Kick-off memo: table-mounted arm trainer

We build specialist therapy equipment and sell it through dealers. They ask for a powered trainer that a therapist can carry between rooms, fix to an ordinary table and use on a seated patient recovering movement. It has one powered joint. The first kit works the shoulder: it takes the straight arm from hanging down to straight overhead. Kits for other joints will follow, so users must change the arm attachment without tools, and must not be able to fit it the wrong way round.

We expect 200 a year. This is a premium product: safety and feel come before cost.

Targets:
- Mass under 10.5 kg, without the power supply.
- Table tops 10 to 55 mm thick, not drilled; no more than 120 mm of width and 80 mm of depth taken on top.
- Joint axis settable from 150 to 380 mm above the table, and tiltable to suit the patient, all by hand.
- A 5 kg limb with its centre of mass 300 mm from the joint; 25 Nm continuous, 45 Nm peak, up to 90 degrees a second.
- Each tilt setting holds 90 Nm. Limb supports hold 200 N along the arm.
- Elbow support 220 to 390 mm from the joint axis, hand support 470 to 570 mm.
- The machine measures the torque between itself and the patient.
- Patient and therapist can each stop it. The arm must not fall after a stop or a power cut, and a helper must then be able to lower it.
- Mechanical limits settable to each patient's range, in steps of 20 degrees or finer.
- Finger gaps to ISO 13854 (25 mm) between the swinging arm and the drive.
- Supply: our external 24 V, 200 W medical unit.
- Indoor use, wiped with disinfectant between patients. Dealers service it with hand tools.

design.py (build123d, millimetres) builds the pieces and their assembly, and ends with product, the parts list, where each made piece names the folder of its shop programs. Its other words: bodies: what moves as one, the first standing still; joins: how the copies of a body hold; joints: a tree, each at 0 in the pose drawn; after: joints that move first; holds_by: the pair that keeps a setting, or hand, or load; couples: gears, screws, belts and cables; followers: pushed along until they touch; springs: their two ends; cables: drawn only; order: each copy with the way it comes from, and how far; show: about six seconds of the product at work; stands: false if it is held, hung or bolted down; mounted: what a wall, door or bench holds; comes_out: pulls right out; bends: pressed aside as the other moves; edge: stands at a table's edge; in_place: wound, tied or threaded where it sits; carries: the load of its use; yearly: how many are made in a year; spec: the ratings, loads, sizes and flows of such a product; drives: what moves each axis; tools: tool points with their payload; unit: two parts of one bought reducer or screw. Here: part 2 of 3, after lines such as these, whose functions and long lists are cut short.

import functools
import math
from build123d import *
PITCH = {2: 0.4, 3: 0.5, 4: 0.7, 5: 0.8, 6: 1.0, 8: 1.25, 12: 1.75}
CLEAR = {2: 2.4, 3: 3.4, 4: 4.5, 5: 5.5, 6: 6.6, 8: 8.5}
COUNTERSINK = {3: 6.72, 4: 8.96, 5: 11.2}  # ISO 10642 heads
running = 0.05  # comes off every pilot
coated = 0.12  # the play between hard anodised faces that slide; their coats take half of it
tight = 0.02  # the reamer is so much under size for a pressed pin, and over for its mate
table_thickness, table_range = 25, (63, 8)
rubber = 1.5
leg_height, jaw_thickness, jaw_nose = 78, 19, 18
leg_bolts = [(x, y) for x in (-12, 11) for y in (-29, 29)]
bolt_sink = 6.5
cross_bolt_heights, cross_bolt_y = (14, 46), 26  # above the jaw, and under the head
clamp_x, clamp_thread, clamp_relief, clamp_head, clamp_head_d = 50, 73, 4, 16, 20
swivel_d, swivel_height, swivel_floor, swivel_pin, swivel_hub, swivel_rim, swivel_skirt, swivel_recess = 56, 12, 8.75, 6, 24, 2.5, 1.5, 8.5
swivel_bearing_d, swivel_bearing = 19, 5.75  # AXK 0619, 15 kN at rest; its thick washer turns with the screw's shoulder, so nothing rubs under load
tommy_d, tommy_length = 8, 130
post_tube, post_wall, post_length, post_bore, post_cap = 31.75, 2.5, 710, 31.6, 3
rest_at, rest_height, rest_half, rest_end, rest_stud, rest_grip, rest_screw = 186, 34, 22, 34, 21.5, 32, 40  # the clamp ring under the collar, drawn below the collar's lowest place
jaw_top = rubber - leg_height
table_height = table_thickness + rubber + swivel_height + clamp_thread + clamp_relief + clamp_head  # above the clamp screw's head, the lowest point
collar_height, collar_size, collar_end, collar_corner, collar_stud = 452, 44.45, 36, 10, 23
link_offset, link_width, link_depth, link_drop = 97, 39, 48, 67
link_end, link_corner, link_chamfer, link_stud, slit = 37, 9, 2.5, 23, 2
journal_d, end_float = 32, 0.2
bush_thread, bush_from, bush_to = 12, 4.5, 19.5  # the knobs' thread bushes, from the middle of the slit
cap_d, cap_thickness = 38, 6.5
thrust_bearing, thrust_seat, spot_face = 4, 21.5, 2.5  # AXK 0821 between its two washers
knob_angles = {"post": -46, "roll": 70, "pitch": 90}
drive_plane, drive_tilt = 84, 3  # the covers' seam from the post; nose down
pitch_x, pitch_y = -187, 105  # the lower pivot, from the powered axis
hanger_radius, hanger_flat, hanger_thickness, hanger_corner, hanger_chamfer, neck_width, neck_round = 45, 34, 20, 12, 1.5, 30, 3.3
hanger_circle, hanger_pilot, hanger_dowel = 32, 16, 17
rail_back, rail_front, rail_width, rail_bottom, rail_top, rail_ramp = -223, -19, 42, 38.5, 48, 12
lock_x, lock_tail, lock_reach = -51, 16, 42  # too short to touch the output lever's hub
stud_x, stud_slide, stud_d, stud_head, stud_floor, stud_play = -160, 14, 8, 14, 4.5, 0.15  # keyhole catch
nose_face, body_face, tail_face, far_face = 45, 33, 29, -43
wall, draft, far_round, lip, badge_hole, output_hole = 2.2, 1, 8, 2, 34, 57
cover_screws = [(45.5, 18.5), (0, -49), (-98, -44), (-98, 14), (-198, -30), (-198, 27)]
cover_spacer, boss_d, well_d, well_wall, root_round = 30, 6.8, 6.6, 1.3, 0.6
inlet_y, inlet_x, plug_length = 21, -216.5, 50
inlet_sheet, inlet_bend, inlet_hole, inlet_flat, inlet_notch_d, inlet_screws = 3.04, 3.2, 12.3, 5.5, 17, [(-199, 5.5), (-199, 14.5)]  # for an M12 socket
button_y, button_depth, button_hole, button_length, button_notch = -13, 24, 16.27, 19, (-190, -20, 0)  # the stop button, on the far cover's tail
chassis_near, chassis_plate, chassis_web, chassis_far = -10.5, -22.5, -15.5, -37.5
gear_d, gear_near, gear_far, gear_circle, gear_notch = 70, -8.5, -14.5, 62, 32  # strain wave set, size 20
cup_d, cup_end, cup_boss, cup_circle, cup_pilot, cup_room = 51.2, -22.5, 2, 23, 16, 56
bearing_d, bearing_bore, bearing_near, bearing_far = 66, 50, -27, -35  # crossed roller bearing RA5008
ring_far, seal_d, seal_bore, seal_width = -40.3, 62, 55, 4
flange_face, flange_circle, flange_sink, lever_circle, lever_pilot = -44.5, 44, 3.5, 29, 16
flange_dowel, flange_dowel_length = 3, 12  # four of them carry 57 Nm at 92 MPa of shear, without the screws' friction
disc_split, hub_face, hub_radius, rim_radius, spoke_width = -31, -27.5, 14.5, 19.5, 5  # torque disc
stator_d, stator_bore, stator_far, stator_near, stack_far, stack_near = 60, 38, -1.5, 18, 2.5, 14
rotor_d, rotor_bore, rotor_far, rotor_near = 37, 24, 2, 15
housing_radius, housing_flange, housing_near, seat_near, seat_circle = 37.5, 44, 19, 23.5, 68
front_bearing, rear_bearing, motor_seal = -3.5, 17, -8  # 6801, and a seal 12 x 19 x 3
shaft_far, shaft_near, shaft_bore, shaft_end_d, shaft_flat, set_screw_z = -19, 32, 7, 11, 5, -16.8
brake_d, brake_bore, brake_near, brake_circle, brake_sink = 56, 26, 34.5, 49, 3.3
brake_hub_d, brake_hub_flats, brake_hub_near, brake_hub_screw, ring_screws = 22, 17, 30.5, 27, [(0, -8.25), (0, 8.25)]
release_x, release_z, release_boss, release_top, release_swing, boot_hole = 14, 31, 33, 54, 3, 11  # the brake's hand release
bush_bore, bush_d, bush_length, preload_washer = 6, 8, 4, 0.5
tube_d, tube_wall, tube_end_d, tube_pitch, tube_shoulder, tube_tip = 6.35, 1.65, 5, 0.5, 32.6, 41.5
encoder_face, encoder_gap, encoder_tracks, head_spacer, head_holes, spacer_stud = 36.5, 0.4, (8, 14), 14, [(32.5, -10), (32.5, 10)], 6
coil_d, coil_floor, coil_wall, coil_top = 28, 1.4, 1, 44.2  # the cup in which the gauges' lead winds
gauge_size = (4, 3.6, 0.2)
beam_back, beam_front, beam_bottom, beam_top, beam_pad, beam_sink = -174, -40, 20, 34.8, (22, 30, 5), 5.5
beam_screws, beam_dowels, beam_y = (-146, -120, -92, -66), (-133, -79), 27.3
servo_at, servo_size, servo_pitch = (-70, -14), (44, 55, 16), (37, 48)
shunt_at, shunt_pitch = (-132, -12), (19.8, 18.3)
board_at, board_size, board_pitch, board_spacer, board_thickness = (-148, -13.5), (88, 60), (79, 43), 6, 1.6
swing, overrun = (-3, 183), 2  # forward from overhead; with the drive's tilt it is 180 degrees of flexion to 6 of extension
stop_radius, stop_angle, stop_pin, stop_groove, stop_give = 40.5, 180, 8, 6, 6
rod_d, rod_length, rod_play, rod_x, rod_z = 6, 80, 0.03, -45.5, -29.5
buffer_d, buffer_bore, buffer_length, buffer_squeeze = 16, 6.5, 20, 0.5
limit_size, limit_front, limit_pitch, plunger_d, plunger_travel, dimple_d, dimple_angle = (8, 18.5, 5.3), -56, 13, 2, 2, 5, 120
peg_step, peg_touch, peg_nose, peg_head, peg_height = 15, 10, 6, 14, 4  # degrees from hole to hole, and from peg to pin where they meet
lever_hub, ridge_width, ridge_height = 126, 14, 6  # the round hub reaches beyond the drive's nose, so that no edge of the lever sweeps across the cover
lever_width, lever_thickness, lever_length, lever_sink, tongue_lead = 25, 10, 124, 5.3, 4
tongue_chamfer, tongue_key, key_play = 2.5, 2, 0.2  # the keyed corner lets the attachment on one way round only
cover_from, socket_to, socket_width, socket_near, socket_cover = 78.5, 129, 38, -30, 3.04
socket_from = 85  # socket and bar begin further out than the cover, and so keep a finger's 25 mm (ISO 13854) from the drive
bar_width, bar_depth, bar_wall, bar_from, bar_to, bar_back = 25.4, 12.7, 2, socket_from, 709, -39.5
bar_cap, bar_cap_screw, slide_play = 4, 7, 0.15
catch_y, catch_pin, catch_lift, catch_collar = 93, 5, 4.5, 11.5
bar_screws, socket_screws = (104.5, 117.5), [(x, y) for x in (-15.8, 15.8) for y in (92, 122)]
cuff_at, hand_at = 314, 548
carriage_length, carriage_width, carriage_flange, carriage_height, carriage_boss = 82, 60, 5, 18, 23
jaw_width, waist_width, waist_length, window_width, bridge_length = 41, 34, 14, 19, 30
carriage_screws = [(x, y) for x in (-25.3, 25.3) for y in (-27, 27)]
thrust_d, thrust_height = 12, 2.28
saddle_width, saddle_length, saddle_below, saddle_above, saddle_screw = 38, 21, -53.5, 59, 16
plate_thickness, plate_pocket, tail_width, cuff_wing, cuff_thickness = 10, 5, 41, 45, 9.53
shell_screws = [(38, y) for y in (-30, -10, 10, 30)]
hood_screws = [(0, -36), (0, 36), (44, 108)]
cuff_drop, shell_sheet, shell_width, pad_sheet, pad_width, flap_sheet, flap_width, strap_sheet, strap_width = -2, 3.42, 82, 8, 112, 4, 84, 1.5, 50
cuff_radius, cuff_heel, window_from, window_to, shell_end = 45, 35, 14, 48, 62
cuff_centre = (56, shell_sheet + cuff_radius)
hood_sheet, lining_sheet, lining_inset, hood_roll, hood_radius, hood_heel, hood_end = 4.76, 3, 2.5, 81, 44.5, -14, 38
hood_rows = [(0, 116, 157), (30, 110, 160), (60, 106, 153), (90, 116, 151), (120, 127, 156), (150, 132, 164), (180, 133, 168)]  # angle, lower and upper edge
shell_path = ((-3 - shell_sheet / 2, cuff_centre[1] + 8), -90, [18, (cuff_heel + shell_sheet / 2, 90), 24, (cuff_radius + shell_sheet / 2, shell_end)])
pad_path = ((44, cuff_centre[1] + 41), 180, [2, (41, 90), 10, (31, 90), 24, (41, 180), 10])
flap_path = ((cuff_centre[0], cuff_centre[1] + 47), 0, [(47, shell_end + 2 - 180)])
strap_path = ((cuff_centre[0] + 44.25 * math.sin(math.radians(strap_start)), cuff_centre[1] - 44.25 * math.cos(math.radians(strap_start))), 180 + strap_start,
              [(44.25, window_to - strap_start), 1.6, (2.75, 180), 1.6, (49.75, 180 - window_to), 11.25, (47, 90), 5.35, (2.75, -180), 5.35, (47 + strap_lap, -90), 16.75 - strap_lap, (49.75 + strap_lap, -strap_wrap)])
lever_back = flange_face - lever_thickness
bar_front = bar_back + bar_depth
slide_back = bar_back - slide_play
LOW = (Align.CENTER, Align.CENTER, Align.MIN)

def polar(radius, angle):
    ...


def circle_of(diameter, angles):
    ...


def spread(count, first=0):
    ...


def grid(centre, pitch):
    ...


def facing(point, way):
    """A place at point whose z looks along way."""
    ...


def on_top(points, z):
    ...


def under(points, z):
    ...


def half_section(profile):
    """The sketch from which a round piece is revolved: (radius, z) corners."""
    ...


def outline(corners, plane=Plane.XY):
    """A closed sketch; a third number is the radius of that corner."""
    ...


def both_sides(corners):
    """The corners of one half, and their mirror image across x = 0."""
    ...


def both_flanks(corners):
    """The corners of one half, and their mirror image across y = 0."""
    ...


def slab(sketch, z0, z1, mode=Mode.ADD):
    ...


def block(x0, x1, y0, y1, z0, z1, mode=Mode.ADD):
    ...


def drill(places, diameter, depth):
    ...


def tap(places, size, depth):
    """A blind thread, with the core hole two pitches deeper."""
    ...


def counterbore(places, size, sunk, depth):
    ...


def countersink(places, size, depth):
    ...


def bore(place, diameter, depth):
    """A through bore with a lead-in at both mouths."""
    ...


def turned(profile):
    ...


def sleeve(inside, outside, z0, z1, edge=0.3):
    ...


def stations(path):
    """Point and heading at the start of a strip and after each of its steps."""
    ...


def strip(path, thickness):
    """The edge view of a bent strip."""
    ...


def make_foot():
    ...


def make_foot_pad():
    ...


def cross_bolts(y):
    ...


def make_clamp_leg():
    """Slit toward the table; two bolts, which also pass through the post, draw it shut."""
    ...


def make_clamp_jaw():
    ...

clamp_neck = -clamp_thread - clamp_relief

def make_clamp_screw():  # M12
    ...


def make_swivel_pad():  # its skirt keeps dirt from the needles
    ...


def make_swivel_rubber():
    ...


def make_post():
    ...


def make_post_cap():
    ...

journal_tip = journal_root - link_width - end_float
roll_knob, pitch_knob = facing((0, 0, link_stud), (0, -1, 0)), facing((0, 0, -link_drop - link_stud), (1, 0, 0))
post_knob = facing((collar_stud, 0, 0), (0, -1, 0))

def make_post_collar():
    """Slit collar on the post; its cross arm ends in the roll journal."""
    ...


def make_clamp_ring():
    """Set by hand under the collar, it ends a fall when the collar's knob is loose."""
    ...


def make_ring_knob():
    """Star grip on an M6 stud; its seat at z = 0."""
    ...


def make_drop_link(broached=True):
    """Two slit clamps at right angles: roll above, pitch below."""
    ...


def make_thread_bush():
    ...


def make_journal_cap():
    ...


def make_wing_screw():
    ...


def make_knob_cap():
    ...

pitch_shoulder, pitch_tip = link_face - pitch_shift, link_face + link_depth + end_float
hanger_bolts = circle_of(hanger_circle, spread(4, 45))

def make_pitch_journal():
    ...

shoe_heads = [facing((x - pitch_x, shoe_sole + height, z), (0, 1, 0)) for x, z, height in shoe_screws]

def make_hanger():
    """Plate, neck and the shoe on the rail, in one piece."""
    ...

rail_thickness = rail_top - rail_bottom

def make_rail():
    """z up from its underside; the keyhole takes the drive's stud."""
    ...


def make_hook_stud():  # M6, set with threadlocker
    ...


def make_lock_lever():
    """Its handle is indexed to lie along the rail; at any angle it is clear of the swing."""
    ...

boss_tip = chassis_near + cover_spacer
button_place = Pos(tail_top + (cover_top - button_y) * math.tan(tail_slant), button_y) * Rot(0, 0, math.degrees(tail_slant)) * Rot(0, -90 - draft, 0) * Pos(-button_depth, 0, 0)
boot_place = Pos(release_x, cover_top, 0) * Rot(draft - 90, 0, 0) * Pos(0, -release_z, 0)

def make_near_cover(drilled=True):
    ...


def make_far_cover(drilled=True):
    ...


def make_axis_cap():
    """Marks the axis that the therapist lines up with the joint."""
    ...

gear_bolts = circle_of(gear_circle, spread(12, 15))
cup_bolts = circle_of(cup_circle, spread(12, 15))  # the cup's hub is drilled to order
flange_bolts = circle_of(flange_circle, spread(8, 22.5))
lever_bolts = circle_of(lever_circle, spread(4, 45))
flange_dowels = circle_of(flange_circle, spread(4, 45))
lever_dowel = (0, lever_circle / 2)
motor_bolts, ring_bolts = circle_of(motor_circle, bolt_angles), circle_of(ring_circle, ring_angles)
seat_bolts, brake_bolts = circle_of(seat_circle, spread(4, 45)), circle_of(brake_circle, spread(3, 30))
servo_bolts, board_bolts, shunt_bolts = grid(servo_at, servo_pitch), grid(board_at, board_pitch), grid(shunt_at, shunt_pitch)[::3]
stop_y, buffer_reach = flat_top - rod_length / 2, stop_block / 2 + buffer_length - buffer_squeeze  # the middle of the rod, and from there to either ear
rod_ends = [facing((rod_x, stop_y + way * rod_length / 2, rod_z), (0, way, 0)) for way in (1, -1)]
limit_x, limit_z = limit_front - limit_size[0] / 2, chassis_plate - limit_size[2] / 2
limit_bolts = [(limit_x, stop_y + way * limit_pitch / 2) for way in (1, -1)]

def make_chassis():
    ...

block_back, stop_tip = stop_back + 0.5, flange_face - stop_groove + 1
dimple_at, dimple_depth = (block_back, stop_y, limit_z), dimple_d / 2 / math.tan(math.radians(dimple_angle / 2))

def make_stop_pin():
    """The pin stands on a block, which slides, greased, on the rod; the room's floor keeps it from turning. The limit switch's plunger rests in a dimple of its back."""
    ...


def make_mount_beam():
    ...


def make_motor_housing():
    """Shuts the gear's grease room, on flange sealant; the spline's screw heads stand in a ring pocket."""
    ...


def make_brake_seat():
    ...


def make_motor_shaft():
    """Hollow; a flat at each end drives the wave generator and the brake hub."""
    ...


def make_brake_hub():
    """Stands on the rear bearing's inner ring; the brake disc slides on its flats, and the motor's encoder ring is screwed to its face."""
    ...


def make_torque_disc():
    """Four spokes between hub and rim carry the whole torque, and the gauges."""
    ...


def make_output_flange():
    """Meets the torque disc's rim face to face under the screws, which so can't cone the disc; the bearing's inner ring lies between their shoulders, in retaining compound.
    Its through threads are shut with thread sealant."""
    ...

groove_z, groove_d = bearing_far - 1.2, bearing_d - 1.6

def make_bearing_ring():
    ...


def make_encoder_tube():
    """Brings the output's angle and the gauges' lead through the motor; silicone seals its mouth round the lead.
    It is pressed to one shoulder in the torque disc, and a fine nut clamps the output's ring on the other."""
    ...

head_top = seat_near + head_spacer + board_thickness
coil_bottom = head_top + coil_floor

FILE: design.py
def make_coil_cup():
    """The gauges' flat lead lies in it as a clock spring of three turns, which takes up the swing by bending."""
    with BuildPart() as cup:
        with BuildSketch(Plane.XY.offset(head_top)):
            Circle(coil_d / 2)
            with Locations(*head_holes):
                Circle(4)
            make_hull()
        extrude(amount=coil_floor)
        add(make_ring(coil_d - 2 * coil_wall, coil_d, coil_bottom, coil_top))
        block(-coil_d / 2 - 1, 3 - coil_d / 2, -2, 2, coil_bottom, coil_top, Mode.SUBTRACT)
        drill([Pos(0, 0, coil_bottom)], tube_end_d + 1, coil_floor)
        drill(under([(0, 0)], head_top), 10.5, 0.5)  # room for the nut
        drill(on_top(head_holes, coil_bottom), CLEAR[3], coil_floor)
    return cup.part


inlet_from, inlet_to, inlet_foot, inlet_tip, inlet_notch = 1.5, 31, -194, 11, (-206, 19)


def make_inlet_bracket():
    """Foot on the chassis's far face; the upright carries the socket."""
    heel, sole = inlet_x, chassis_plate - inlet_sheet
    side = [(inlet_foot, sole), (inlet_foot, chassis_plate), (heel + inlet_sheet, chassis_plate, inlet_bend), (heel + inlet_sheet, inlet_tip), (heel, inlet_tip), (heel, sole, inlet_bend + inlet_sheet)]
    with BuildPart() as bracket:
        extrude(outline(side, Plane.XZ.offset(-inlet_to)), inlet_to - inlet_from, dir=(0, -1, 0))
        block(inlet_notch[0], inlet_foot, inlet_notch[1], inlet_to, sole, chassis_plate, Mode.SUBTRACT)
        drill(on_top(inlet_screws, chassis_plate), CLEAR[3], inlet_sheet)
        drill([facing((heel, inlet_y, 0), (-1, 0, 0))], inlet_hole, inlet_sheet)
        block(heel, heel + inlet_sheet, inlet_y - 4, inlet_y + 4, inlet_flat, inlet_hole / 2 + 1)  # keeps the socket from turning
    return bracket.part


def make_control_board():
    with BuildPart() as board:
        with BuildSketch():
            RectangleRounded(*board_size, 2)
        extrude(amount=board_thickness)
        drill(on_top(grid((0, 0), board_pitch), board_thickness), 3.2, board_thickness)
    return board.part


# ================================================================ powered axis: bought units
def d_bore(z0, z1):
    with BuildSketch() as hole:
        Circle(shaft_end_d / 2 + 0.01)
        with Locations((shaft_flat + 0.02, 0)):
            Rectangle(4, 12, align=(Align.MIN, Align.CENTER), mode=Mode.SUBTRACT)
    slab(hole.sketch, z0, z1, Mode.SUBTRACT)


def make_circular_spline():
    with BuildPart() as spline:
        add(sleeve(cup_d + 0.8, gear_d, gear_far, gear_near))
        drill(on_top(gear_bolts, gear_near), CLEAR[3], gear_near - gear_far)
    return spline.part


def make_flexspline():
    r = cup_d / 2
    with BuildPart() as cup:
        revolve(half_section([(r + 0.25, gear_near - 0.5), (r + 0.25, gear_far), (r, gear_far - 0.5), (r, cup_end + 0.6, 1), (15.5, cup_end + 0.6), (15.5, cup_end), (cup_pilot / 2, cup_end), (cup_pilot / 2, cup_end + cup_boss),
                              (15.5, cup_end + cup_boss), (15.5, cup_end + 1.2), (r - 0.6, cup_end + 1.2, 0.7), (r - 0.6, gear_near - 0.5)]), Axis.Z)
        drill(on_top(cup_bolts, cup_end + cup_boss), CLEAR[3], cup_boss)
    return cup.part


def make_wave_generator():
    top, r = gear_near - 0.5, cup_d / 2 - 0.7
    with BuildPart() as wave:
        revolve(half_section([(0, top), (r, top, 0.3), (r, gear_far + 0.3, 0.3), (18, gear_far + 0.3), (18, top - 3), (8.25, top - 3), (8.25, shaft_far - 0.5, 0.3), (0, shaft_far - 0.5)]), Axis.Z)
        drill([Pos(0, 0, top)], shaft_end_d + 0.02, 0.6)
        d_bore(shaft_far - 1, top)  # bored to order
        drill([facing((8.25, 0, set_screw_z), (1, 0, 0))], 3, 5)
    return wave.part


def make_stator():
    r, b = stator_d / 2, stator_bore / 2
    return turned([(b, stack_far), (b + 0.7, stack_far), (b + 0.7, stator_far, 1.5), (r - 1.5, stator_far, 1.5), (r - 1.5, stack_far), (r - 0.02, stack_far), (r - 0.02, stack_near), (r - 1.5, stack_near),
                   (r - 1.5, stator_near, 1.5), (b + 0.7, stator_near, 1.5), (b + 0.7, stack_near), (b, stack_near)])


brake_disc_z = (seat_near + 2, seat_near + 4)


release_pivots = [facing((way * brake_d / 2, 0, release_z), (way, 0, 0)) for way in (1, -1)]


def make_brake_body():
    r, (far, near) = brake_bore / 2, brake_disc_z
    with BuildPart() as brake:
        revolve(half_section([(r, seat_near), (brake_d / 2, seat_near), (brake_d / 2, brake_near, 0.5), (r, brake_near), (r, near + 0.15), (20.5, near + 0.15), (20.5, far - 0.15), (r, far - 0.15)]), Axis.Z)
        counterbore(on_top(brake_bolts, brake_near), 3, brake_sink, brake_near - seat_near)
        drill(release_pivots, 3.1, 3)
    return brake.part


def make_brake_disc():
    with BuildPart() as disc:
        revolve(half_section([(0, seat_near + 1), (12.5, seat_near + 1), (12.5, brake_disc_z[0]), (20, brake_disc_z[0]), (20, brake_disc_z[1]), (12.5, brake_disc_z[1]), (12.5, seat_near + 5), (0, seat_near + 5)]), Axis.Z)
        with BuildSketch(Plane.XY.offset(seat_near)):
            Circle((brake_hub_d + running) / 2)
            Rectangle(brake_hub_flats + running, brake_d, mode=Mode.INTERSECT)
        extrude(amount=brake_near - seat_near, mode=Mode.SUBTRACT)
    return disc.part


def make_release_yoke():
    """While its rod is pushed toward the post, it lifts the brake's armature; the brake's springs bring it back."""
    inside = brake_d / 2 + 0.4
    with BuildPart() as yoke:
        with BuildSketch(Plane.XY.offset(release_z - 3)):
            Circle(inside + 1.3)
            with Locations((release_x, release_boss)):
                Rectangle(7, 12, align=(Align.CENTER, Align.MAX))
            Circle(inside, mode=Mode.SUBTRACT)
            with Locations((0, -3)):
                Rectangle(2 * brake_d, brake_d, align=(Align.CENTER, Align.MAX), mode=Mode.SUBTRACT)
        extrude(amount=6)
        with Locations(*[pivot * Pos(0, 0, -2.5) for pivot in release_pivots]):
            Cylinder(1.5, 3.5, align=LOW)
        drill([facing((release_x, release_boss, release_z), (0, 1, 0))], 4, 5.2)
    return yoke.part


def make_release_rod():
    """Its collar on the yoke at z = 0."""
    top = release_top - release_boss
    with BuildPart() as rod:
        revolve(half_section([(0, -4.5), (2, -4.5, 0.5), (2, 0), (2.5, 0), (2.5, top - 9), (4.5, top - 9, 1), (4.5, top), (0, top)]), Axis.Z)
        fillet(rod.edges().group_by(Axis.Z)[-1], 3)
    return rod.part


def make_release_boot():
    """The cover's outside at z = 0; its lip is stretched over the rod."""
    r, grip = boot_hole / 2, 2.35
    return turned([(grip, 0.4), (r - 0.8, 0.4), (r - 0.8, -wall - 0.8), (r + 0.8, -wall - 0.8, 0.4), (r + 0.8, -wall), (r, -wall), (r, 0), (r + 1.5, 0), (r + 1.5, 1, 0.5), (grip, 1)])


def make_motor_ring():
    """Piloted on the shaft's end; the output's ring turns inside it."""
    inside, r, far = 10.5, brake_bore / 2 - 1, brake_near + 0.5
    with BuildPart() as ring:
        revolve(half_section([(shaft_end_d / 2, brake_hub_near, 0.3), (r, brake_hub_near), (r, far), (17, far), (17, encoder_face), (inside, encoder_face), (inside, shaft_near), (shaft_end_d / 2, shaft_near)]), Axis.Z)
        drill(on_top(ring_screws, shaft_near), CLEAR[2], shaft_near - brake_hub_near)
    return ring.part


def make_output_ring():
    r = tube_end_d / 2 + 0.015
    return turned([(r, tube_shoulder), (5, tube_shoulder, 0.3), (5, brake_near), (10, brake_near), (10, encoder_face), (r, encoder_face)])


def make_read_head():
    """Reads both rings; shims under its spacers trim the gap."""
    z = seat_near + head_spacer
    with BuildPart() as head:
        slab(outline(both_flanks([(5.5, -5, 1), (20, -14, 2), (36.5, -14, 2)])), z, head_top)
        for x in encoder_tracks:
            block(x - 1.5, x + 1.5, -2, 2, encoder_face + encoder_gap, z)
        block(17, 24, -13, -9, z - 2.5, z)
        drill(on_top(head_holes, head_top), 3.2, board_thickness)
    return head.part


def make_gauge():
    """Two grids at 45 degrees to the spoke, one of each hand: they read its shear, which is greatest on its middle line."""
    with BuildPart() as gauge:
        Box(*gauge_size, align=LOW)
        with Locations(*[Pos(0, way * gauge_size[1] / 4, gauge_size[2]) * Rot(0, 0, 45 * way) for way in (1, -1)]):
            Box(1.5, 0.8, 0.1, align=LOW)
    return gauge.part


def make_servo_drive():
    x, y, z = servo_size
    with BuildPart() as servo:
        slab(outline(both_flanks([(-x / 2, -y / 2, 2), (x / 2, -y / 2, 2)])), 0, 3)
        block(-x / 2 + 1, x / 2 - 1, 7 - y / 2, y / 2 - 7, 3, z - 5)
        for x0, x1, y0, y1 in ((11, 20, 2, 19), (12, 19, -18, -6), (-20, -11, 6, 19), (-19, -13, -18, -9), (-19, -13, -7, 0)):  # motor, encoder, supply, bus and torque-off sockets
            block(x0, x1, y0, y1, z - 5, z)
        drill(on_top(grid((0, 0), servo_pitch), 3), CLEAR[3], 3)
    return servo.part


def make_shunt():
    with BuildPart() as shunt:
        block(-7, 7, -13.5, 13.5, 0, 14)
        chamfer(shunt.edges().filter_by(Axis.Y).group_by(Axis.Z)[-1], 3)
        for x, y in grid((0, 0), shunt_pitch)[1:3]:
            block(0, 1.4 * x, y - 4.3, y + 4.3, 0, 2)
            drill([Pos(x, y, 2)], 3.2, 2)
        with Locations(Pos(0, 0, 7) * Rot(90, 0, 0)):
            Cylinder(1, 46)
    return shunt.part


plunger_tip = block_back + dimple_depth - (1 / math.sin(math.radians(dimple_angle / 2)) - 1) * plunger_d / 2
plunger_length = plunger_tip - limit_x + 1


def make_limit_switch():
    x, y, z = limit_size
    with BuildPart() as switch:
        with BuildSketch():
            RectangleRounded(x, y, 1)
        extrude(amount=z)
        drill(on_top([(0, way * limit_pitch / 2) for way in (1, -1)], z), 3.2, z)
        drill([facing((x / 2, 0, z / 2), (1, 0, 0))], plunger_d + 0.1, x / 2 + 1 + plunger_travel)
    return switch.part


def make_limit_plunger():
    """Its tip at z = 0."""
    with BuildPart() as plunger:
        with Locations((0, 0, -plunger_length)):
            Cylinder(plunger_d / 2, plunger_length - plunger_d / 2, align=LOW)
        with Locations((0, 0, -plunger_d / 2)):
            Sphere(plunger_d / 2)
    return plunger.part


def hexagon(across, z0, z1, mode=Mode.ADD):
    with BuildSketch() as flats:
        RegularPolygon(across / 2, 6, major_radius=False)
    slab(flats.sketch, z0, z1, mode)


def make_spacer(length):
    """Hexagon spacer, M3 stud below and M3 thread above."""
    with BuildPart() as spacer:
        hexagon(5.5, 0, length)
        revolve(half_section([(0, 0), (1.5, 0), (1.5, -spacer_stud, 0.3), (0, -spacer_stud)]), Axis.Z)
        drill([Pos(0, 0, length)], 3, min(length - 0.8, 9))
    return spacer.part


def make_panel_nut(thread, across, height):
    with BuildPart() as nut:
        hexagon(across, 0, height)
        drill([Pos(0, 0, height)], thread, height)
    return nut.part


def make_panel_socket(thread, collar, nose):
    """Circular M12 socket, L-coded, the panel's face at z = 0."""
    with BuildPart() as socket:
        revolve(half_section([(0, -9), (thread / 2, -9, 0.5), (thread / 2, 0), (collar / 2, 0), (collar / 2, 2), (thread / 2, 2), (thread / 2, nose, 0.5), (thread / 2 - 1.5, nose), (thread / 2 - 1.5, 4), (0, 4)]), Axis.Z)
        block(thread / 2 - 2.3, thread / 2 - 1, -0.6, 0.6, 4, nose)
        block(inlet_flat - 0.2, thread, -thread, thread, -9, 0, Mode.SUBTRACT)
    return socket.part


def make_plug_nut():
    return turned([(6, 12), (7, 12, 0.5), (7, 30, 0.5), (4.5, 30), (4.5, 20), (6, 20)])


def make_plug():
    return turned([(0, 20), (4.5, 20), (4.5, 30), (6.2, 30, 0.5), (6, 40), (4.8, 42), (4, plug_length, 0.5), (0, plug_length)])


def make_stop_switch():
    return turned([(0, -button_length), (7.5, -button_length), (7.5, -10), (8, -10), (8, 0), (11, 0), (11, 3, 1), (6, 3), (6, -2), (0, -2)])


def make_stop_mushroom():
    with BuildPart() as head:
        revolve(half_section([(0, -2), (6, -2), (6, 7), (14, 7), (14, 14), (0, 14)]), Axis.Z)
        fillet(head.edges().group_by(Axis.Z)[-1], 5)
    return head.part


splitter_size, switch_d, switch_length = (40, 22, 12), 24, 95


def make_cable_splitter():
    with BuildPart() as splitter:
        x, y, z = splitter_size
        slab(outline(both_flanks([(-x / 2, -y / 2, 4), (x / 2, -z / 2, 3)])), 0, z)
        fillet(splitter.edges().group_by(Axis.Z)[0] + splitter.edges().group_by(Axis.Z)[-1], 2)
    return splitter.part


def make_patient_switch():
    """The patient holds it in the free hand; its lead leaves at z = 0."""
    r = switch_d / 2
    return turned([(0, 0), (3.5, 0), (4.5, 15), (r - 3, 18), (r, 40), (r, switch_length, 1.5), (8, switch_length), (8, switch_length - 5), (0, switch_length - 5)])


def make_patient_button():
    with BuildPart() as button:
        with Locations((0, 0, switch_length - 5)):
            Cylinder(8, 11, align=LOW)
        fillet(button.edges().group_by(Axis.Z)[-1], 3)
    return button.part


# ================================================================ lever and attachment
groove_ends = stop_angle + swing[0] - overrun, stop_angle + swing[1] + overrun
peg_angles = list(range(groove_ends[0] - peg_touch, groove_ends[1] + peg_touch + 1, peg_step))
peg_holes, peg_seat = circle_of(2 * stop_radius, peg_angles), lever_back - ridge_height
rebate, rebate_cutter = tongue_key + key_play, 6.35


def make_output_lever():
    """The stop pin runs in a groove of the hub, where no finger reaches it; two pegs, screwed in through the ridge behind, end it at the patient's own range."""
    half = lever_width / 2
    with BuildPart() as lever:
        with BuildSketch(Plane.XY.offset(lever_back)) as shape:
            Circle(lever_hub / 2)
            Polygon(*both_sides([(half, 0), (half, lever_length - tongue_lead), (half - tongue_lead, lever_length)]), align=None)
            fillet([v for v in shape.vertices() if half < v.Y < socket_from], 5)
        extrude(amount=lever_thickness)
        with BuildSketch(Plane.XY.offset(peg_seat)):
            SlotArc(Edge.make_circle(stop_radius, start_angle=peg_angles[0], end_angle=peg_angles[-1]), ridge_width)
        extrude(amount=ridge_height)
        with BuildSketch(Plane.XY.offset(flange_face)):
            SlotArc(Edge.make_circle(stop_radius, start_angle=groove_ends[0], end_angle=groove_ends[1]), stop_pin + 1)
        extrude(amount=-stop_groove, mode=Mode.SUBTRACT)
        drill(under(peg_holes, peg_seat), 8, flange_face - peg_seat)
        for z, size in ((flange_face, -tongue_lead), (lever_back, tongue_chamfer)):  # the first lifts the catch
            extrude(outline([(lever_length - abs(size), z), (lever_length, z + size), (lever_length, z)], Plane.YZ), half, both=True, mode=Mode.SUBTRACT)
        with BuildSketch(Plane.XY.offset(flange_face)):
            with Locations((half - rebate + rebate_cutter / 2, lever_length)):
                SlotCenterToCenter(2 * (lever_length - socket_from + 1), rebate_cutter, rotation=90)
        extrude(amount=-rebate, mode=Mode.SUBTRACT)
        bore(Pos(0, 0, flange_face), lever_pilot, lever_thickness)
        counterbore(under(lever_bolts, lever_back), 5, lever_sink, lever_thickness)
        drill(under([lever_dowel], lever_back), 4 + tight, lever_thickness)
        drill(under([(0, catch_y)], lever_back), catch_pin + 0.2, lever_thickness)
    return lever.part


peg_thread, peg_relief = flange_face - stop_groove - peg_seat, 2
peg_length = peg_thread + stop_groove - 0.5
stop_peg_profile = [(0, -peg_length), (peg_nose / 2, -peg_length, 0.5), (peg_nose / 2, -peg_thread), (4, -peg_thread, 0.8), (4, -peg_relief), (3.1, -peg_relief), (3.1, 0), (peg_head / 2, 0), (peg_head / 2, peg_height, 1), (0, peg_height)]


def make_stop_peg():  # M8, with a knurled head
    return turned(stop_peg_profile)


socket_back, socket_web = lever_back - coated / 2, flange_face + coated / 2
key_top = socket_web - tongue_key


def make_socket():
    """The lever's tongue slides in behind; the bar lies in front."""
    half, mouth = socket_width / 2, (lever_width + coated) / 2

    def pocket_side(x, radius=5):
        flare = x + math.copysign(1, x)
        return [(flare, socket_from - 1), (flare, socket_from), (x, socket_from + 1.5), (x, lever_length + 0.5, radius)]
    with BuildPart() as socket:
        slab(outline(both_sides([(half, socket_from, 4), (half, socket_to, 2)])), socket_back, socket_near)
        slab(outline(both_sides(pocket_side(mouth))), socket_back, key_top, Mode.SUBTRACT)
        slab(outline(pocket_side(mouth - tongue_key, 3.3) + pocket_side(-mouth)[::-1]), key_top, socket_web, Mode.SUBTRACT)
        block(-bar_width / 2 - slide_play, bar_width / 2 + slide_play, socket_from, socket_to, bar_back, socket_near, Mode.SUBTRACT)
        countersink(under([(0, y) for y in bar_screws], socket_web), 5, bar_back - socket_web)
        drill(under([(0, catch_y)], socket_web), 7, bar_back - socket_web)
        tap(under(socket_screws, socket_back), 3, 7)
    return socket.part


def make_socket_cover():  # stands out before the socket's mouth, as a lip to lay the tongue on
    with BuildPart() as cover:
        slab(outline(both_sides([(socket_width / 2 + 1, cover_from, 4), (socket_width / 2 + 1, socket_to, 2)])), 0, socket_cover)
        drill(on_top(socket_screws, socket_cover), CLEAR[3], socket_cover)
    return cover.part


def make_bar():
    with BuildPart() as bar:
        with BuildSketch(Plane.XZ.offset(-bar_to)):
            RectangleRounded(bar_width, bar_depth, bar_wall)
            Rectangle(bar_width - 2 * bar_wall, bar_depth - 2 * bar_wall, mode=Mode.SUBTRACT)
        extrude(amount=bar_to - bar_from)
        drill(under([(0, y) for y in bar_screws], -bar_depth / 2), CLEAR[5], bar_wall)
        drill(under([(0, catch_y)], -bar_depth / 2), CLEAR[8], bar_wall)
        drill(on_top([(0, catch_y)], bar_depth / 2), catch_collar + 0.5, bar_wall)
        countersink(under([(0, bar_to - bar_cap_screw)], -bar_depth / 2), 3, bar_wall)
    return bar.part


insert_thickness = 7.94


def make_bar_insert():
    half = bar_width / 2 - bar_wall - 0.3
    with BuildPart() as insert:
        slab(outline(both_sides([(half, bar_from, 2), (half, socket_to, 2)])), 0, insert_thickness)
        drill(on_top([(0, y) for y in bar_screws], insert_thickness), 5, insert_thickness)
        drill(on_top([(0, catch_y)], insert_thickness), 8, insert_thickness)
    return insert.part


def make_bar_cap():
    """Its rim stops the hand carriage; z along the bar."""
    x, y = bar_width / 2 - bar_wall - slide_play, bar_depth / 2 - bar_wall - slide_play
    with BuildPart() as cap:
        slab(outline(both_flanks([(-bar_width / 2 - 1.5, -bar_depth / 2, 4), (bar_width / 2 + 1.5, -bar_depth / 2, 4)])), 0, bar_cap)
        fillet(cap.edges().group_by(Axis.Z)[-1], 3.5)
        slab(outline(both_flanks([(-x, -y, 1), (x, -y, 1)])), -2 * bar_cap_screw, 0)
        chamfer(cap.edges().group_by(Axis.Z)[0], 0.6)
        drill([facing((0, y, -bar_cap_screw), (0, 1, 0))], 4, 2 * y)
    return cap.part


catch_nose, catch_seat = socket_web + 0.3 - bar_front, bar_wall + insert_thickness - bar_depth


def make_catch_body():
    """Spring plunger, M8; its collar seats on the bar's insert. The bar's face at z = 0."""
    with BuildPart() as body:
        hexagon(10, 0, 3)
        revolve(half_section([(0, 0), (catch_collar / 2, 0), (catch_collar / 2, catch_seat), (4, catch_seat), (4, -bar_depth + 0.5, 0.5), (3.3, -bar_depth + 0.5), (3.3, catch_nose), (0, catch_nose)]), Axis.Z)
        drill([Pos(0, 0, 3)], 3.1, 10)
        drill([Pos(0, 0, catch_nose + 4 + catch_lift)], catch_pin + 0.1, 4 + catch_lift)
    return body.part


def make_catch_pin():
    return turned([(0, catch_nose - 4), (catch_pin / 2, catch_nose - 4, 1), (catch_pin / 2, catch_nose + 4), (1.5, catch_nose + 4), (1.5, 3), (4.5, 3), (4.5, 7), (6, 8), (6, 11, 1), (0, 11)])


def carriage_flank(x):
    """One waisted flank, from the lower end to the upper."""
    end, run = carriage_length / 2, abs(x) - waist_width / 2
    waist = math.copysign(waist_width / 2, x)
    return [(x, -end, 2), (x, -waist_length / 2 - run * 0.7, 2), (waist, -waist_length / 2, 5), (waist, waist_length / 2, 5), (x, waist_length / 2 + run * 0.7, 2), (x, end, 2)]


def make_carriage():
    """Four jaws and a bridge over the bar; z from the plate behind it."""
    channel, end = bar_depth + 2 * slide_play, carriage_length / 2
    with BuildPart() as carriage:
        slab(outline(both_sides(carriage_flank(carriage_width / 2))), 0, carriage_height)
        for way in (1, -1):
            block(way * jaw_width / 2, way * carriage_width, -end, end, carriage_flange, carriage_height, Mode.SUBTRACT)
            window = [(window_width / 2, way * bridge_length / 2, 5), (window_width / 2, way * (end + 5))]
            slab(outline(both_sides(window)), 0, carriage_height, Mode.SUBTRACT)
        with BuildSketch(Plane.XY.offset(carriage_height)):
            RectangleRounded(14, bridge_length - 4, 3)
        extrude(amount=carriage_boss - carriage_height)
        block(-bar_width / 2 - slide_play, bar_width / 2 + slide_play, -end, end, 0, channel, Mode.SUBTRACT)
        drill(under([(0, 0)], channel), thrust_d + 0.4, thrust_height + 0.2)
        drill([Pos(0, 0, carriage_boss)], 6, carriage_boss)
        drill(on_top(carriage_screws, carriage_flange), CLEAR[4], carriage_flange)
    return carriage.part


def make_thrust_pad():
    with BuildPart() as pad:
        Cylinder(thrust_d / 2, thrust_height, align=LOW)
    return pad.part


def make_clamp_lever():
    """Its M6 stud's tip at z = 0."""
    with BuildPart() as lever:
        slab(outline(both_flanks([(0, -3.5), (12, -5.5, 8), (24, -5.5, 2.5)])), 11.5, 15.5)
        chamfer(lever.edges().group_by(Axis.Z)[-1], 0.8)
        revolve(half_section([(0, 0), (3, 0, 0.6), (3, 9.5), (5.5, 9.5, 0.4), (5.5, 16, 1), (0, 16)]), Axis.Z)
    return lever.part


def make_saddle():
    """Lengthens a carriage's guide; the screw in its side takes up the play."""
    half = saddle_width / 2
    with BuildPart() as saddle:
        extrude(outline(both_sides([(half, 0), (half, carriage_height, 4)]), Plane.XZ), saddle_length / 2, both=True)
        block(-bar_width / 2 - slide_play, bar_width / 2 + slide_play, -saddle_length, saddle_length, 0, bar_depth + 2 * slide_play, Mode.SUBTRACT)
        tap(under([(way * saddle_screw, y) for way, y in ((-1, 6), (1, -6))], 0), 3, 9)
        drill([facing((-half, 0, bar_depth / 2 + slide_play), (-1, 0, 0))], 3, half)
    return saddle.part


def make_play_screw():
    """Knurled nylon screw M3 x 8, which doesn't score the bar."""
    return turned([(0, -8), (1.5, -8, 0.3), (1.5, 0), (4.5, 0, 0.3), (4.5, 3, 0.6), (0, 3)])


def saddle_holes(*places):
    return [(way * saddle_screw, at + y) for at in places for way, y in ((-1, 6), (1, -6))]


tail_end = saddle_below - saddle_length / 2


def make_cuff_plate():
    end, half = carriage_length / 2, tail_width / 2
    corners = [(-half, tail_end, 2), (half, tail_end, 2), (half, -end, 5), (cuff_wing, -end, 4), (cuff_wing, end, 4), *carriage_flank(-carriage_width / 2)[::-1], (-half, -end, 5)]
    with BuildPart() as plate:
        slab(outline(corners), 0, cuff_thickness)
        drill(on_top(carriage_screws + shell_screws, cuff_thickness), 4, cuff_thickness)
        countersink(under(saddle_holes(saddle_below), 0), 3, cuff_thickness)
    return plate.part


def make_hand_plate():
    """Flares behind the hand, with a pocket in its face and a notch at its rear corner."""
    end, half = carriage_length / 2, tail_width / 2
    corners = [(-half, tail_end, 2), (half, tail_end, 2), (half, -50, 5), (33, -50, 3), (33, 55, 200), (61, 135, 2), (-34, 131, 2), (-34, 123, 3.3), (-41, 123, 1.5), (-half, 85, 30), (-half, end, 5),
               *carriage_flank(-carriage_width / 2)[::-1], (-half, -end, 5)]
    with BuildPart() as plate:
        slab(outline(corners), 0, plate_thickness)
        slab(outline([(-12, 73, 5), (18, 73, 5), (35, 122, 8), (-29, 122, 5)]), plate_thickness - plate_pocket, plate_thickness, Mode.SUBTRACT)
        drill(on_top(carriage_screws + hood_screws, plate_thickness), 4, plate_thickness)
        countersink(under(saddle_holes(saddle_below, saddle_above), 0), 3, plate_thickness)
    return plate.part


# The pieces that touch the limb: x across the bar, y from the plate toward the limb, z along the bar
def bent_strip(path, thickness, width):
    with BuildPart() as piece:
        extrude(strip(path, thickness), width / 2, both=True)
    return piece.part


def end_corners(piece, path, width):
    """The four short edges at a strip's corners."""
    ends = [stations(path)[k][0] for k in (0, -1)]
    return [piece.edges().sort_by_distance((p.X, p.Y, z))[0] for p in ends for z in (-width / 2, width / 2)]


def make_cuff_shell():
    height = strap_width + 2
    with BuildPart() as window:
        slab(outline([cuff_centre, *[(cuff_centre[0] + x, cuff_centre[1] + y) for x, y in circle_of(130, (window_from - 90, window_to - 90))]]), -height / 2, height / 2)
    with BuildPart() as shell:
        add(bent_strip(shell_path, shell_sheet, shell_width))
        fillet(end_corners(shell, shell_path, shell_width), 6)
        add(window.part, mode=Mode.SUBTRACT)
        block(-10, 0, cuff_centre[1] - 7, cuff_centre[1] - 1, -height / 2, height / 2, Mode.SUBTRACT)
        countersink([facing((x, shell_sheet, y - cuff_drop), (0, 1, 0)) for x, y in shell_screws], 4, shell_sheet)
    return shell.part


def make_cuff_pad():
    return bent_strip(pad_path, pad_sheet, pad_width)


def make_strap_pad():
    return bent_strip(flap_path, flap_sheet, flap_width)


def make_strap():
    return bent_strip(strap_path, strap_sheet, strap_width)


def hood_path(y, thickness):
    return (hood_heel, y + thickness / 2), 0, [hood_roll - hood_heel, (hood_radius - y - thickness / 2, 180), hood_roll - hood_end]


def hood_layer(y, thickness, inset):
    """One layer of the hand support: a stem, an arch, and a band that curls round the fingers."""
    rows = [(a, low + inset, high - inset) for a, low, high in hood_rows]
    with BuildPart() as curl:
        for angle, low, high in rows:
            with BuildSketch(Plane(origin=(hood_roll, hood_radius, 0), x_dir=(*polar(1, angle - 90), 0), z_dir=(*polar(1, angle + 180), 0))):
                Polygon((25, low), (55, low), (55, high), (25, high), align=None)
        loft()
        slab(strip(((hood_roll, y + thickness / 2), 0, hood_path(y, thickness)[2][1:2]), thickness), 90, 180, Mode.INTERSECT)
    (_, low, high), (_, far_low, far_high) = rows[0], rows[-1]
    with BuildPart() as layer:
        with BuildSketch(Plane.XZ.offset(-y)):
            with BuildLine():
                Polyline((50 - inset, 127 - inset), (hood_heel + inset, 60 - inset), (hood_heel + inset, inset - 50), (42 - inset, inset - 50), (42 - inset, 45))
                Spline((42 - inset, 45), (51 - inset, 88 + inset / 3), (66 - inset * 0.7, 110 + inset * 0.7), (hood_roll, low), tangents=((0, 1), (1, 0)))
                Line((hood_roll, low), (hood_roll, high))
                Spline((hood_roll, high), (64 + inset * 0.7, 142 - inset * 0.7), (50 - inset, 127 - inset), tangents=((-1, -0.45), (-0.7, -0.7)))
            make_face()
        extrude(amount=-thickness)
        add(curl.part)
        tip = [(hood_roll, far_low), (hood_roll, far_high), (hood_end + inset, far_high, 12 - inset), (hood_end + inset, far_low - 2, 12 - inset)]
        extrude(outline(tip, Plane.XZ.offset(y - 2 * hood_radius)), thickness, dir=(0, -1, 0))
    return layer.part


def make_hand_hood():
    with BuildPart() as hood:
        add(hood_layer(0, hood_sheet, 0))
        with BuildSketch(Plane.XZ):  # loop for a 60 mm wrist strap, which isn't fitted
            add(outline([(40, -50), (53, -50, 6), (53, 25, 6), (42, 25, 3), (42, 30), (40, 30)]))
        extrude(amount=-hood_sheet)
        with BuildSketch(Plane.XZ):
            with Locations((45, -12.5)):
                SlotOverall(65, 6, rotation=90)
        extrude(amount=-hood_sheet, mode=Mode.SUBTRACT)
        countersink([facing((x, hood_sheet, y), (0, 1, 0)) for x, y in hood_screws], 4, hood_sheet)
    return hood.part


def make_hand_lining():
    return hood_layer(hood_sheet, lining_sheet, lining_inset)


# ================================================================ standard parts
def make_cap_screw(size, length):  # ISO 4762
    head, key = {2: (3.8, 1.5), 3: (5.5, 2.5), 4: (7, 3), 5: (8.5, 4), 6: (10, 5), 8: (13, 6)}[size]
    with BuildPart() as screw:
        revolve(half_section([(0, -length), (size / 2, -length, min(0.12 * size, 0.6)), (size / 2, 0), (head / 2, 0), (head / 2, size, size / 12), (0, size)]), Axis.Z)
        hexagon(key, 0.45 * size, size, Mode.SUBTRACT)
    return screw.part


def make_flat_screw(size, length):  # ISO 10642
    with BuildPart() as screw:
        revolve(half_section([(0, -length), (size / 2, -length, 0.1 * size), (size / 2, -0.62 * size), (COUNTERSINK[size] / 2, 0), (0, 0)]), Axis.Z)
        hexagon({3: 2, 4: 2.5, 5: 3}[size], -0.44 * size, 0, Mode.SUBTRACT)
    return screw.part


def make_button_screw(size, length):  # ISO 7380
    head = 0.95 * size
    with BuildPart() as screw:
        revolve(half_section([(0, -length), (size / 2, -length, 0.12 * size), (size / 2, 0), (head, 0), (head, 0.08 * size), (0.9 * head, 0.22 * size), (0.68 * head, 0.42 * size), (0.41 * head, 0.55 * size), (0, 0.55 * size)]), Axis.Z)
        hexagon({3: 2, 4: 2.5, 5: 3}[size], 0.22 * size, 0.55 * size, Mode.SUBTRACT)
    return screw.part


def make_set_screw(size, length):  # ISO 4026
    with BuildPart() as screw:
        revolve(half_section([(0, -length), (size / 2, -length, 0.12 * size), (size / 2, 0), (0, 0)]), Axis.Z)
        hexagon(size / 2, -0.39 * size, 0, Mode.SUBTRACT)
    return screw.part


def make_dowel(d, length):  # ISO 2338 and ISO 8734
    return turned([(0, 0), (d / 2, 0, d / 10), (d / 2, length, d / 10), (0, length)])


def make_ring(inside, outside, z0, z1):
    return turned([(inside / 2, z0), (outside / 2, z0), (outside / 2, z1), (inside / 2, z1)])


def make_lip_seal(inside, outside, width):
    r, R = inside / 2, outside / 2
    return turned([(r, width * 0.7), (r + 0.8, 0), (R, 0, 0.3), (R, width), (R - 0.9, width), (R - 0.9, 1), (r + 1.5, 1), (r + 0.9, width), (r, width)])


def make_o_ring(inside, cord):
    with BuildPart() as ring:
        Torus((inside + cord) / 2, cord / 2)
    return ring.part


# ================================================================ places
TABLE = Pos(0, 0, table_height)
JAW = TABLE * Pos(0, 0, jaw_top)
CLAMP = TABLE * Pos(clamp_x, 0, -table_thickness - rubber - swivel_height)
COLLAR = TABLE * Pos(0, 0, collar_height)
LINK = COLLAR * Pos(-link_offset, 0, 0)
RING = TABLE * Pos(0, 0, rest_at) * Rot(0, 0, -90)
RING_KNOB = RING * facing((rest_stud, rest_half, 0), (0, 1, 0))
HANGER = LINK * Pos(0, drive_plane, -link_drop) * Rot(0, drive_tilt, 0) * Rot(90, 0, 0)
DRIVE = HANGER * Pos(-pitch_x, -pitch_y, 0)
UPRIGHT, FLIP = Rot(-90, 0, 0), Rot(180, 0, 0)
RAIL = DRIVE * Pos(0, rail_bottom, 0) * UPRIGHT

KNOBS = [COLLAR * Pos(collar_stud, -collar_size / 2, 0) * Rot(90, 0, 0) * Rot(0, 0, knob_angles["post"]),
         LINK * Pos(0, spot_face - link_depth / 2, link_stud) * Rot(90, 0, 0) * Rot(0, 0, knob_angles["roll"]),
         LINK * Pos(link_width / 2 - spot_face, 0, -link_drop - link_stud) * Rot(0, 90, 0) * Rot(0, 0, knob_angles["pitch"] - 90)]
BUSHES = [COLLAR * post_knob, LINK * roll_knob, LINK * pitch_knob]
CAPS = [COLLAR * Pos(journal_tip, 0, 0) * Rot(0, -90, 0), HANGER * Pos(0, 0, hanger_thickness / 2 + pitch_tip)]
INLET = DRIVE * Pos(inlet_x, inlet_y, 0) * Rot(0, -90, 0)
BUTTON = DRIVE * button_place
SPLITTER, SWITCH = Pos(-70, -80, 0), Pos(-130, -140, switch_d / 2) * Rot(0, 90, 0)
BOARD = DRIVE * Pos(*board_at, chassis_near + board_spacer)
CATCH = DRIVE * Pos(0, catch_y, bar_front)
BAR_END = DRIVE * Pos(0, bar_to - bar_cap_screw, bar_back) * FLIP
CUFF, HAND = SLIDES = [DRIVE * Pos(0, y, slide_back) for y in (cuff_at, hand_at)]
SADDLES = [CUFF * Pos(0, saddle_below, 0), HAND * Pos(0, saddle_below, 0), HAND * Pos(0, saddle_above, 0)]
LEVERS = [slide * Pos(0, 0, slide_play + bar_depth + thrust_height) * Rot(0, 0, angle) for slide, angle in zip(SLIDES, (12, 90))]
SHELL = CUFF * Pos(0, cuff_drop, -cuff_thickness) * UPRIGHT
HOOD = HAND * Pos(0, 0, -plate_thickness) * UPRIGHT


def copies(frame, places, piece):
    return [frame * place * piece for place in places]


def each(frames, piece, place=Location()):
    return [frame * place * piece for frame in frames]


if __name__ == "__main__":
    assembly = Compound(children=[
        TABLE * Pos(0, 0, rubber) * make_foot(),  # Foot-1
        TABLE * make_foot_pad(),  # Foot pad-1
        JAW * make_clamp_leg(),  # Clamp leg-1
        JAW * Pos(0, 0, -jaw_thickness) * make_clamp_jaw(),  # Clamp jaw-1
        *copies(JAW, under(leg_bolts, bolt_sink - jaw_thickness), make_cap_screw(6, 100)),  # Leg bolt
        JAW * make_post(),  # Post-1
        *copies(JAW, cross_bolts(cross_bolt_y), make_cap_screw(6, 55)),  # Cross bolt
        JAW * Pos(0, 0, post_length) * make_post_cap(),  # Post cap-1
        CLAMP * make_clamp_screw(),  # Clamp screw-1
        CLAMP * facing((0, -tommy_length / 2, clamp_neck - clamp_head / 2), (0, 1, 0)) * make_dowel(tommy_d, tommy_length),  # Tommy bar-1
        CLAMP * sleeve(swivel_pin, swivel_bearing_d, 0, swivel_bearing, 0.1),  # Swivel bearing-1
        CLAMP * make_swivel_pad(),  # Swivel pad-1
        CLAMP * Pos(0, 0, swivel_floor + end_float) * make_button_screw(4, 8),  # Swivel screw-1
        CLAMP * Pos(0, 0, swivel_height) * make_swivel_rubber(),  # Swivel rubber-1
        RING * make_clamp_ring(),  # Clamp ring-1
        RING_KNOB * make_ring_knob(),  # Ring knob-1
        COLLAR * make_post_collar(),  # Post collar-1
        LINK * make_drop_link(),  # Drop link-1
        *each(BUSHES, make_thread_bush()),  # Thread bush
        *each(KNOBS, sleeve(8.1, 21, 0, thrust_bearing)),  # Knob bearing
        *each(KNOBS, make_wing_screw(), Pos(0, 0, thrust_bearing)),  # Wing screw
        *each(KNOBS, make_knob_cap(), Pos(0, 0, thrust_bearing)),  # Knob cap
        *each(CAPS, make_journal_cap()),  # Journal cap
        *each(CAPS, make_flat_screw(5, 16), Pos(0, 0, cap_thickness)),  # Journal screw
        HANGER * Pos(0, 0, hanger_thickness / 2) * make_pitch_journal(),  # Pitch journal-1
        HANGER * make_hanger(),  # Hanger-1
        HANGER * Pos(0, hanger_dowel, hanger_thickness / 2 - 12) * make_dowel(5, 20),  # Hanger dowel-1
        *copies(HANGER, under(hanger_bolts, bolt_sink - hanger_thickness / 2), make_cap_screw(6, 25)),  # Hanger screw
        *copies(HANGER, shoe_heads[:2], make_cap_screw(6, 25)),  # Rear shoe screw
        *copies(HANGER, shoe_heads[2:], make_cap_screw(6, 20)),  # Front shoe screw
        RAIL * make_rail(),  # Rail-1
        RAIL * Pos(lock_x, 0, rail_thickness) * make_lock_lever(),  # Lock lever-1
        RAIL * Pos(stud_x, 0, 0) * make_hook_stud(),  # Hook stud-1
        DRIVE * make_chassis(),  # Chassis-1
        DRIVE * make_mount_beam(),  # Mount beam-1
        *copies(DRIVE, on_top([(x, beam_y) for x in beam_dowels], chassis_near - 10), make_dowel(4, 20)),  # Beam dowel
        *copies(DRIVE, on_top([(x, beam_y) for x in beam_screws], -chassis_near - beam_sink), make_cap_screw(5, 25)),  # Beam screw
        DRIVE * make_stop_pin(),  # Stop pin-1
        DRIVE * rod_ends[0] * FLIP * make_dowel(rod_d, rod_length),  # Stop rod-1
        *copies(DRIVE, [end * Pos(0, 0, buffer_reach + (buffer_squeeze - rod_length) / 2) for end in rod_ends], sleeve(buffer_bore, buffer_d, -buffer_length, 0, 0.5)),  # Stop buffer
        DRIVE * Pos(limit_x, stop_y, chassis_plate - limit_size[2]) * make_limit_switch(),  # Limit switch-1
        DRIVE * facing((plunger_tip, stop_y, limit_z), (1, 0, 0)) * make_limit_plunger(),  # Limit plunger-1
        *copies(DRIVE, under(limit_bolts, chassis_plate - limit_size[2]), make_cap_screw(3, 12)),  # Limit screw
        DRIVE * sleeve(59.5, bearing_d, bearing_far, bearing_near),  # Output bearing outer-1
        DRIVE * sleeve(bearing_bore, 56.5, bearing_far, bearing_near),  # Output bearing inner-1
        DRIVE * make_bearing_ring(),  # Bearing ring-1
        DRIVE * Pos(0, 0, groove_z) * make_o_ring(groove_d, 1),  # O-ring-1
        DRIVE * Pos(0, 0, ring_far) * make_lip_seal(seal_bore, seal_d, seal_width),  # Output seal-1
        *copies(DRIVE, under(ring_bolts, ring_far), make_flat_screw(3, 8)),  # Ring screw
        DRIVE * make_torque_disc(),  # Torque disc-1
        *copies(DRIVE, [Rot(0, 0, a) * Pos((hub_radius + rim_radius) / 2, 0, hub_face) * FLIP for a in spread(4)], make_gauge()),  # Strain gauge
        DRIVE * make_encoder_tube(),  # Encoder tube-1
        DRIVE * make_output_flange(),  # Output flange-1
        *copies(DRIVE, on_top(flange_dowels, disc_split - flange_dowel_length / 2), make_dowel(flange_dowel, flange_dowel_length)),  # Flange dowel
        *copies(DRIVE, under(flange_bolts, flange_face + flange_sink), make_cap_screw(3, 16)),  # Flange screw
        DRIVE * make_flexspline(),  # Flexspline-1
        *copies(DRIVE, on_top(cup_bolts, cup_end + cup_boss), make_cap_screw(3, 6)),  # Cup screw
        DRIVE * make_circular_spline(),  # Circular spline-1
        *copies(DRIVE, on_top(gear_bolts, gear_near), make_cap_screw(3, 12)),  # Spline screw
        DRIVE * make_wave_generator(),  # Wave generator-1
        DRIVE * facing((shaft_flat + 3, 0, set_screw_z), (1, 0, 0)) * make_set_screw(3, 3),  # Wave screw-1
        DRIVE * make_motor_housing(),  # Motor housing-1
        *copies(DRIVE, on_top(motor_bolts, -4.5), make_cap_screw(3, 12)),  # Motor screw
        DRIVE * make_stator(),  # Stator-1
        DRIVE * sleeve(rotor_bore, rotor_d, rotor_far, rotor_near),  # Rotor-1
        DRIVE * make_motor_shaft(),  # Motor shaft-1
        *copies(DRIVE, [Pos(0, 0, z) for z in (front_bearing, rear_bearing)], sleeve(12, 14.9, 0, 5)),  # Motor bearing inner
        *copies(DRIVE, [Pos(0, 0, z) for z in (front_bearing, rear_bearing)], sleeve(15.4, 21, 0, 5)),  # Motor bearing outer
        DRIVE * Pos(0, 0, rear_bearing + 5) * make_ring(17, 20.7, 0, preload_washer),  # Preload washer-1
        DRIVE * Pos(0, 0, shaft_near) * sleeve(bush_bore, bush_d, -bush_length, 0, 0.2),  # Tube bush-1
        DRIVE * Pos(0, 0, motor_seal + 3) * FLIP * make_lip_seal(12, 19, 3),  # Motor seal-1
        DRIVE * make_brake_seat(),  # Brake seat-1
        *copies(DRIVE, on_top(seat_bolts, seat_near), make_cap_screw(3, 10)),  # Seat screw
        DRIVE * make_brake_hub(),  # Brake hub-1
        DRIVE * facing((shaft_flat + 3, 0, brake_hub_screw), (1, 0, 0)) * make_set_screw(3, 3),  # Hub screw-1
        DRIVE * make_brake_body(),  # Brake-1
        DRIVE * make_release_yoke(),  # Release yoke-1
        DRIVE * facing((release_x, release_boss, release_z), (0, 1, 0)) * make_release_rod(),  # Release rod-1
        DRIVE * boot_place * make_release_boot(),  # Release boot-1
        DRIVE * make_brake_disc(),  # Brake disc-1
        *copies(DRIVE, on_top(brake_bolts, brake_near - brake_sink), make_cap_screw(3, 12)),  # Brake screw
        DRIVE * make_motor_ring(),  # Motor encoder ring-1
        *copies(DRIVE, on_top(ring_screws, shaft_near), make_cap_screw(2, 6)),  # Encoder screw
        DRIVE * make_output_ring(),  # Output encoder ring-1
        DRIVE * Pos(0, 0, encoder_face) * make_panel_nut(tube_end_d, 8, 2.7),  # Encoder nut-1
        *copies(DRIVE, on_top(head_holes, seat_near), make_spacer(head_spacer)),  # Head spacer
        DRIVE * make_read_head(),  # Read head-1
        DRIVE * make_coil_cup(),  # Coil cup-1
        *copies(DRIVE, on_top(head_holes, coil_bottom), make_button_screw(3, 8)),  # Head screw
        DRIVE * Pos(*servo_at, chassis_near) * make_servo_drive(),  # Servo drive-1
        *copies(DRIVE, on_top(servo_bolts, chassis_near + 3), make_cap_screw(3, 8)),  # Servo screw
        DRIVE * Pos(*shunt_at, chassis_web) * FLIP * make_shunt(),  # Shunt resistor-1
        *copies(DRIVE, under(shunt_bolts, chassis_web - 2), make_cap_screw(3, 6)),  # Shunt screw
        *copies(DRIVE, on_top(board_bolts, chassis_near), make_spacer(board_spacer)),  # Board spacer
        BOARD * make_control_board(),  # Control board-1
        *copies(BOARD, on_top(grid((0, 0), board_pitch), board_thickness), make_button_screw(3, 6)),  # Board screw
        DRIVE * make_inlet_bracket(),  # Inlet bracket-1
        *copies(DRIVE, under(inlet_screws, chassis_plate - inlet_sheet), make_cap_screw(3, 8)),  # Inlet screw
        INLET * make_panel_socket(12, 15, 20),  # Supply socket-1
        INLET * Pos(0, 0, -inlet_sheet) * FLIP * make_panel_nut(12, 15, 3),  # Supply socket nut-1
        INLET * make_plug_nut(),  # Plug nut-1
        INLET * make_plug(),  # Plug-1
        DRIVE * make_near_cover(),  # Near cover-1
        *copies(DRIVE, under(cover_screws, boss_tip), make_ring(3, 4, -5, 0)),  # Cover insert
        *copies(DRIVE, under(cover_screws, boss_tip), make_spacer(cover_spacer)),  # Cover spacer
        DRIVE * Pos(0, 0, nose_face) * make_axis_cap(),  # Axis cap-1
        DRIVE * make_far_cover(),  # Far cover-1
        *copies(DRIVE, under(cover_screws, chassis_plate - wall), make_cap_screw(3, 20)),  # Cover screw
        BUTTON * make_stop_switch(),  # Stop switch-1
        BUTTON * make_stop_mushroom(),  # Stop mushroom-1
        BUTTON * Pos(0, 0, -wall) * FLIP * make_panel_nut(16, 19, 3),  # Stop switch nut-1
        SPLITTER * make_cable_splitter(),  # Cable splitter-1
        SWITCH * make_patient_switch(),  # Patient switch-1
        SWITCH * make_patient_button(),  # Patient button-1
        DRIVE * make_output_lever(),  # Output lever-1
        *copies(DRIVE, under([peg_holes[0], peg_holes[-1]], peg_seat), make_stop_peg()),  # Stop peg
        DRIVE * Pos(*lever_dowel, flange_face - 8) * make_dowel(4, 16),  # Lever dowel-1
        *copies(DRIVE, under(lever_bolts, lever_back + lever_sink), make_cap_screw(5, 12)),  # Lever screw
        DRIVE * make_socket(),  # Socket-1
        DRIVE * Pos(0, 0, socket_back - socket_cover) * make_socket_cover(),  # Socket cover-1
        *copies(DRIVE, under(socket_screws, socket_back - socket_cover), make_button_screw(3, 8)),  # Socket screw
        DRIVE * Pos(0, 0, bar_back + bar_depth / 2) * make_bar(),  # Bar-1
        DRIVE * Pos(0, 0, bar_back + bar_wall) * make_bar_insert(),  # Bar insert-1
        *copies(DRIVE, under([(0, y) for y in bar_screws], socket_web), make_flat_screw(5, 14)),  # Bar screw
        DRIVE * Pos(0, bar_to, bar_back + bar_depth / 2) * UPRIGHT * make_bar_cap(),  # Bar cap-1
        BAR_END * Pos(0, 0, -bar_wall - slide_play) * make_ring(3, 4, -5, 0),  # Cap insert-1
        BAR_END * make_flat_screw(3, 8),  # Cap screw-1
        CATCH * make_catch_body(),  # Catch body-1
        CATCH * make_catch_pin(),  # Catch pin-1
        *each(SLIDES, make_carriage()),  # Carriage
        *each(SLIDES, make_thrust_pad(), Pos(0, 0, slide_play + bar_depth)),  # Thrust pad
        LEVERS[0] * make_clamp_lever(),  # Cuff lever-1
        LEVERS[1] * make_clamp_lever(),  # Hand lever-1
        *each([slide * p for slide in SLIDES for p in on_top(carriage_screws, carriage_flange)], make_button_screw(4, 14)),  # Carriage screw
        *each(SADDLES, make_saddle()),  # Saddle
        *each([saddle * p for saddle, plate in zip(SADDLES, (cuff_thickness, plate_thickness, plate_thickness)) for p in under(saddle_holes(0), -plate)], make_flat_screw(3, 16)),  # Saddle screw
        *each(SADDLES, make_play_screw(), facing((-bar_width / 2 - running - 8, 0, bar_depth / 2 + slide_play), (-1, 0, 0))),  # Play screw
        CUFF * Pos(0, 0, -cuff_thickness) * make_cuff_plate(),  # Cuff plate-1
        SHELL * make_cuff_shell(),  # Cuff shell-1
        *copies(CUFF, under(shell_screws, -cuff_thickness - shell_sheet), make_flat_screw(4, 12)),  # Shell screw
        SHELL * Pos(0, 0, cuff_drop) * make_cuff_pad(),  # Cuff pad-1
        SHELL * make_strap_pad(),  # Strap pad-1
        SHELL * make_strap(),  # Strap-1
        HAND * Pos(0, 0, -plate_thickness) * make_hand_plate(),  # Hand plate-1
        HOOD * make_hand_hood(),  # Hand hood-1
        *copies(HAND, under(hood_screws, -plate_thickness - hood_sheet), make_flat_screw(4, 14)),  # Hood screw
        HOOD * make_hand_lining(),  # Hand lining-1
    ])


# ================================================================ the product
def spot(frame, x, y, z):
    return [round(v, 3) for v in (frame * Pos(x, y, z)).position]


def way(frame, x, y, z):
    return [round(v, 6) for v in ((frame * Pos(x, y, z)).position - frame.position).normalized()]


def some(name, count, first=1):
    return [f"{name}-{k}" for k in range(first, first + count)]


def one(*names):
    return [f"{name}-1" for name in names]


def made(name, material, finish, **more):
    return {name: {"folder": name.lower().replace(" ", "_"), "material": material, "finish": finish, **more}}


def bought(name, what, finish=None, **more):
    return {name: {"bought": what, **({"finish": finish} if finish else {}), **more}}


def thread(male, d, start, end, pitch=None):
    start, end = [[0, 0, p] if isinstance(p, (int, float)) else list(p) for p in (start, end)]
    return {"male": male, "d": d, "pitch": pitch or PITCH[d], "from": start, "to": end}


def bush_seat(knob, half):
    return thread(False, bush_thread, spot(knob, 0, 0, -half), spot(knob, 0, 0, -bush_from))


def spacer(name, length):
    return bought(name, f"hexagon spacer M3 x {length}, male-female", "nickel", material="brass C360", threads=[thread(True, 3, 0, -spacer_stud), thread(False, 3, length, length - min(length - 0.8, 9))])
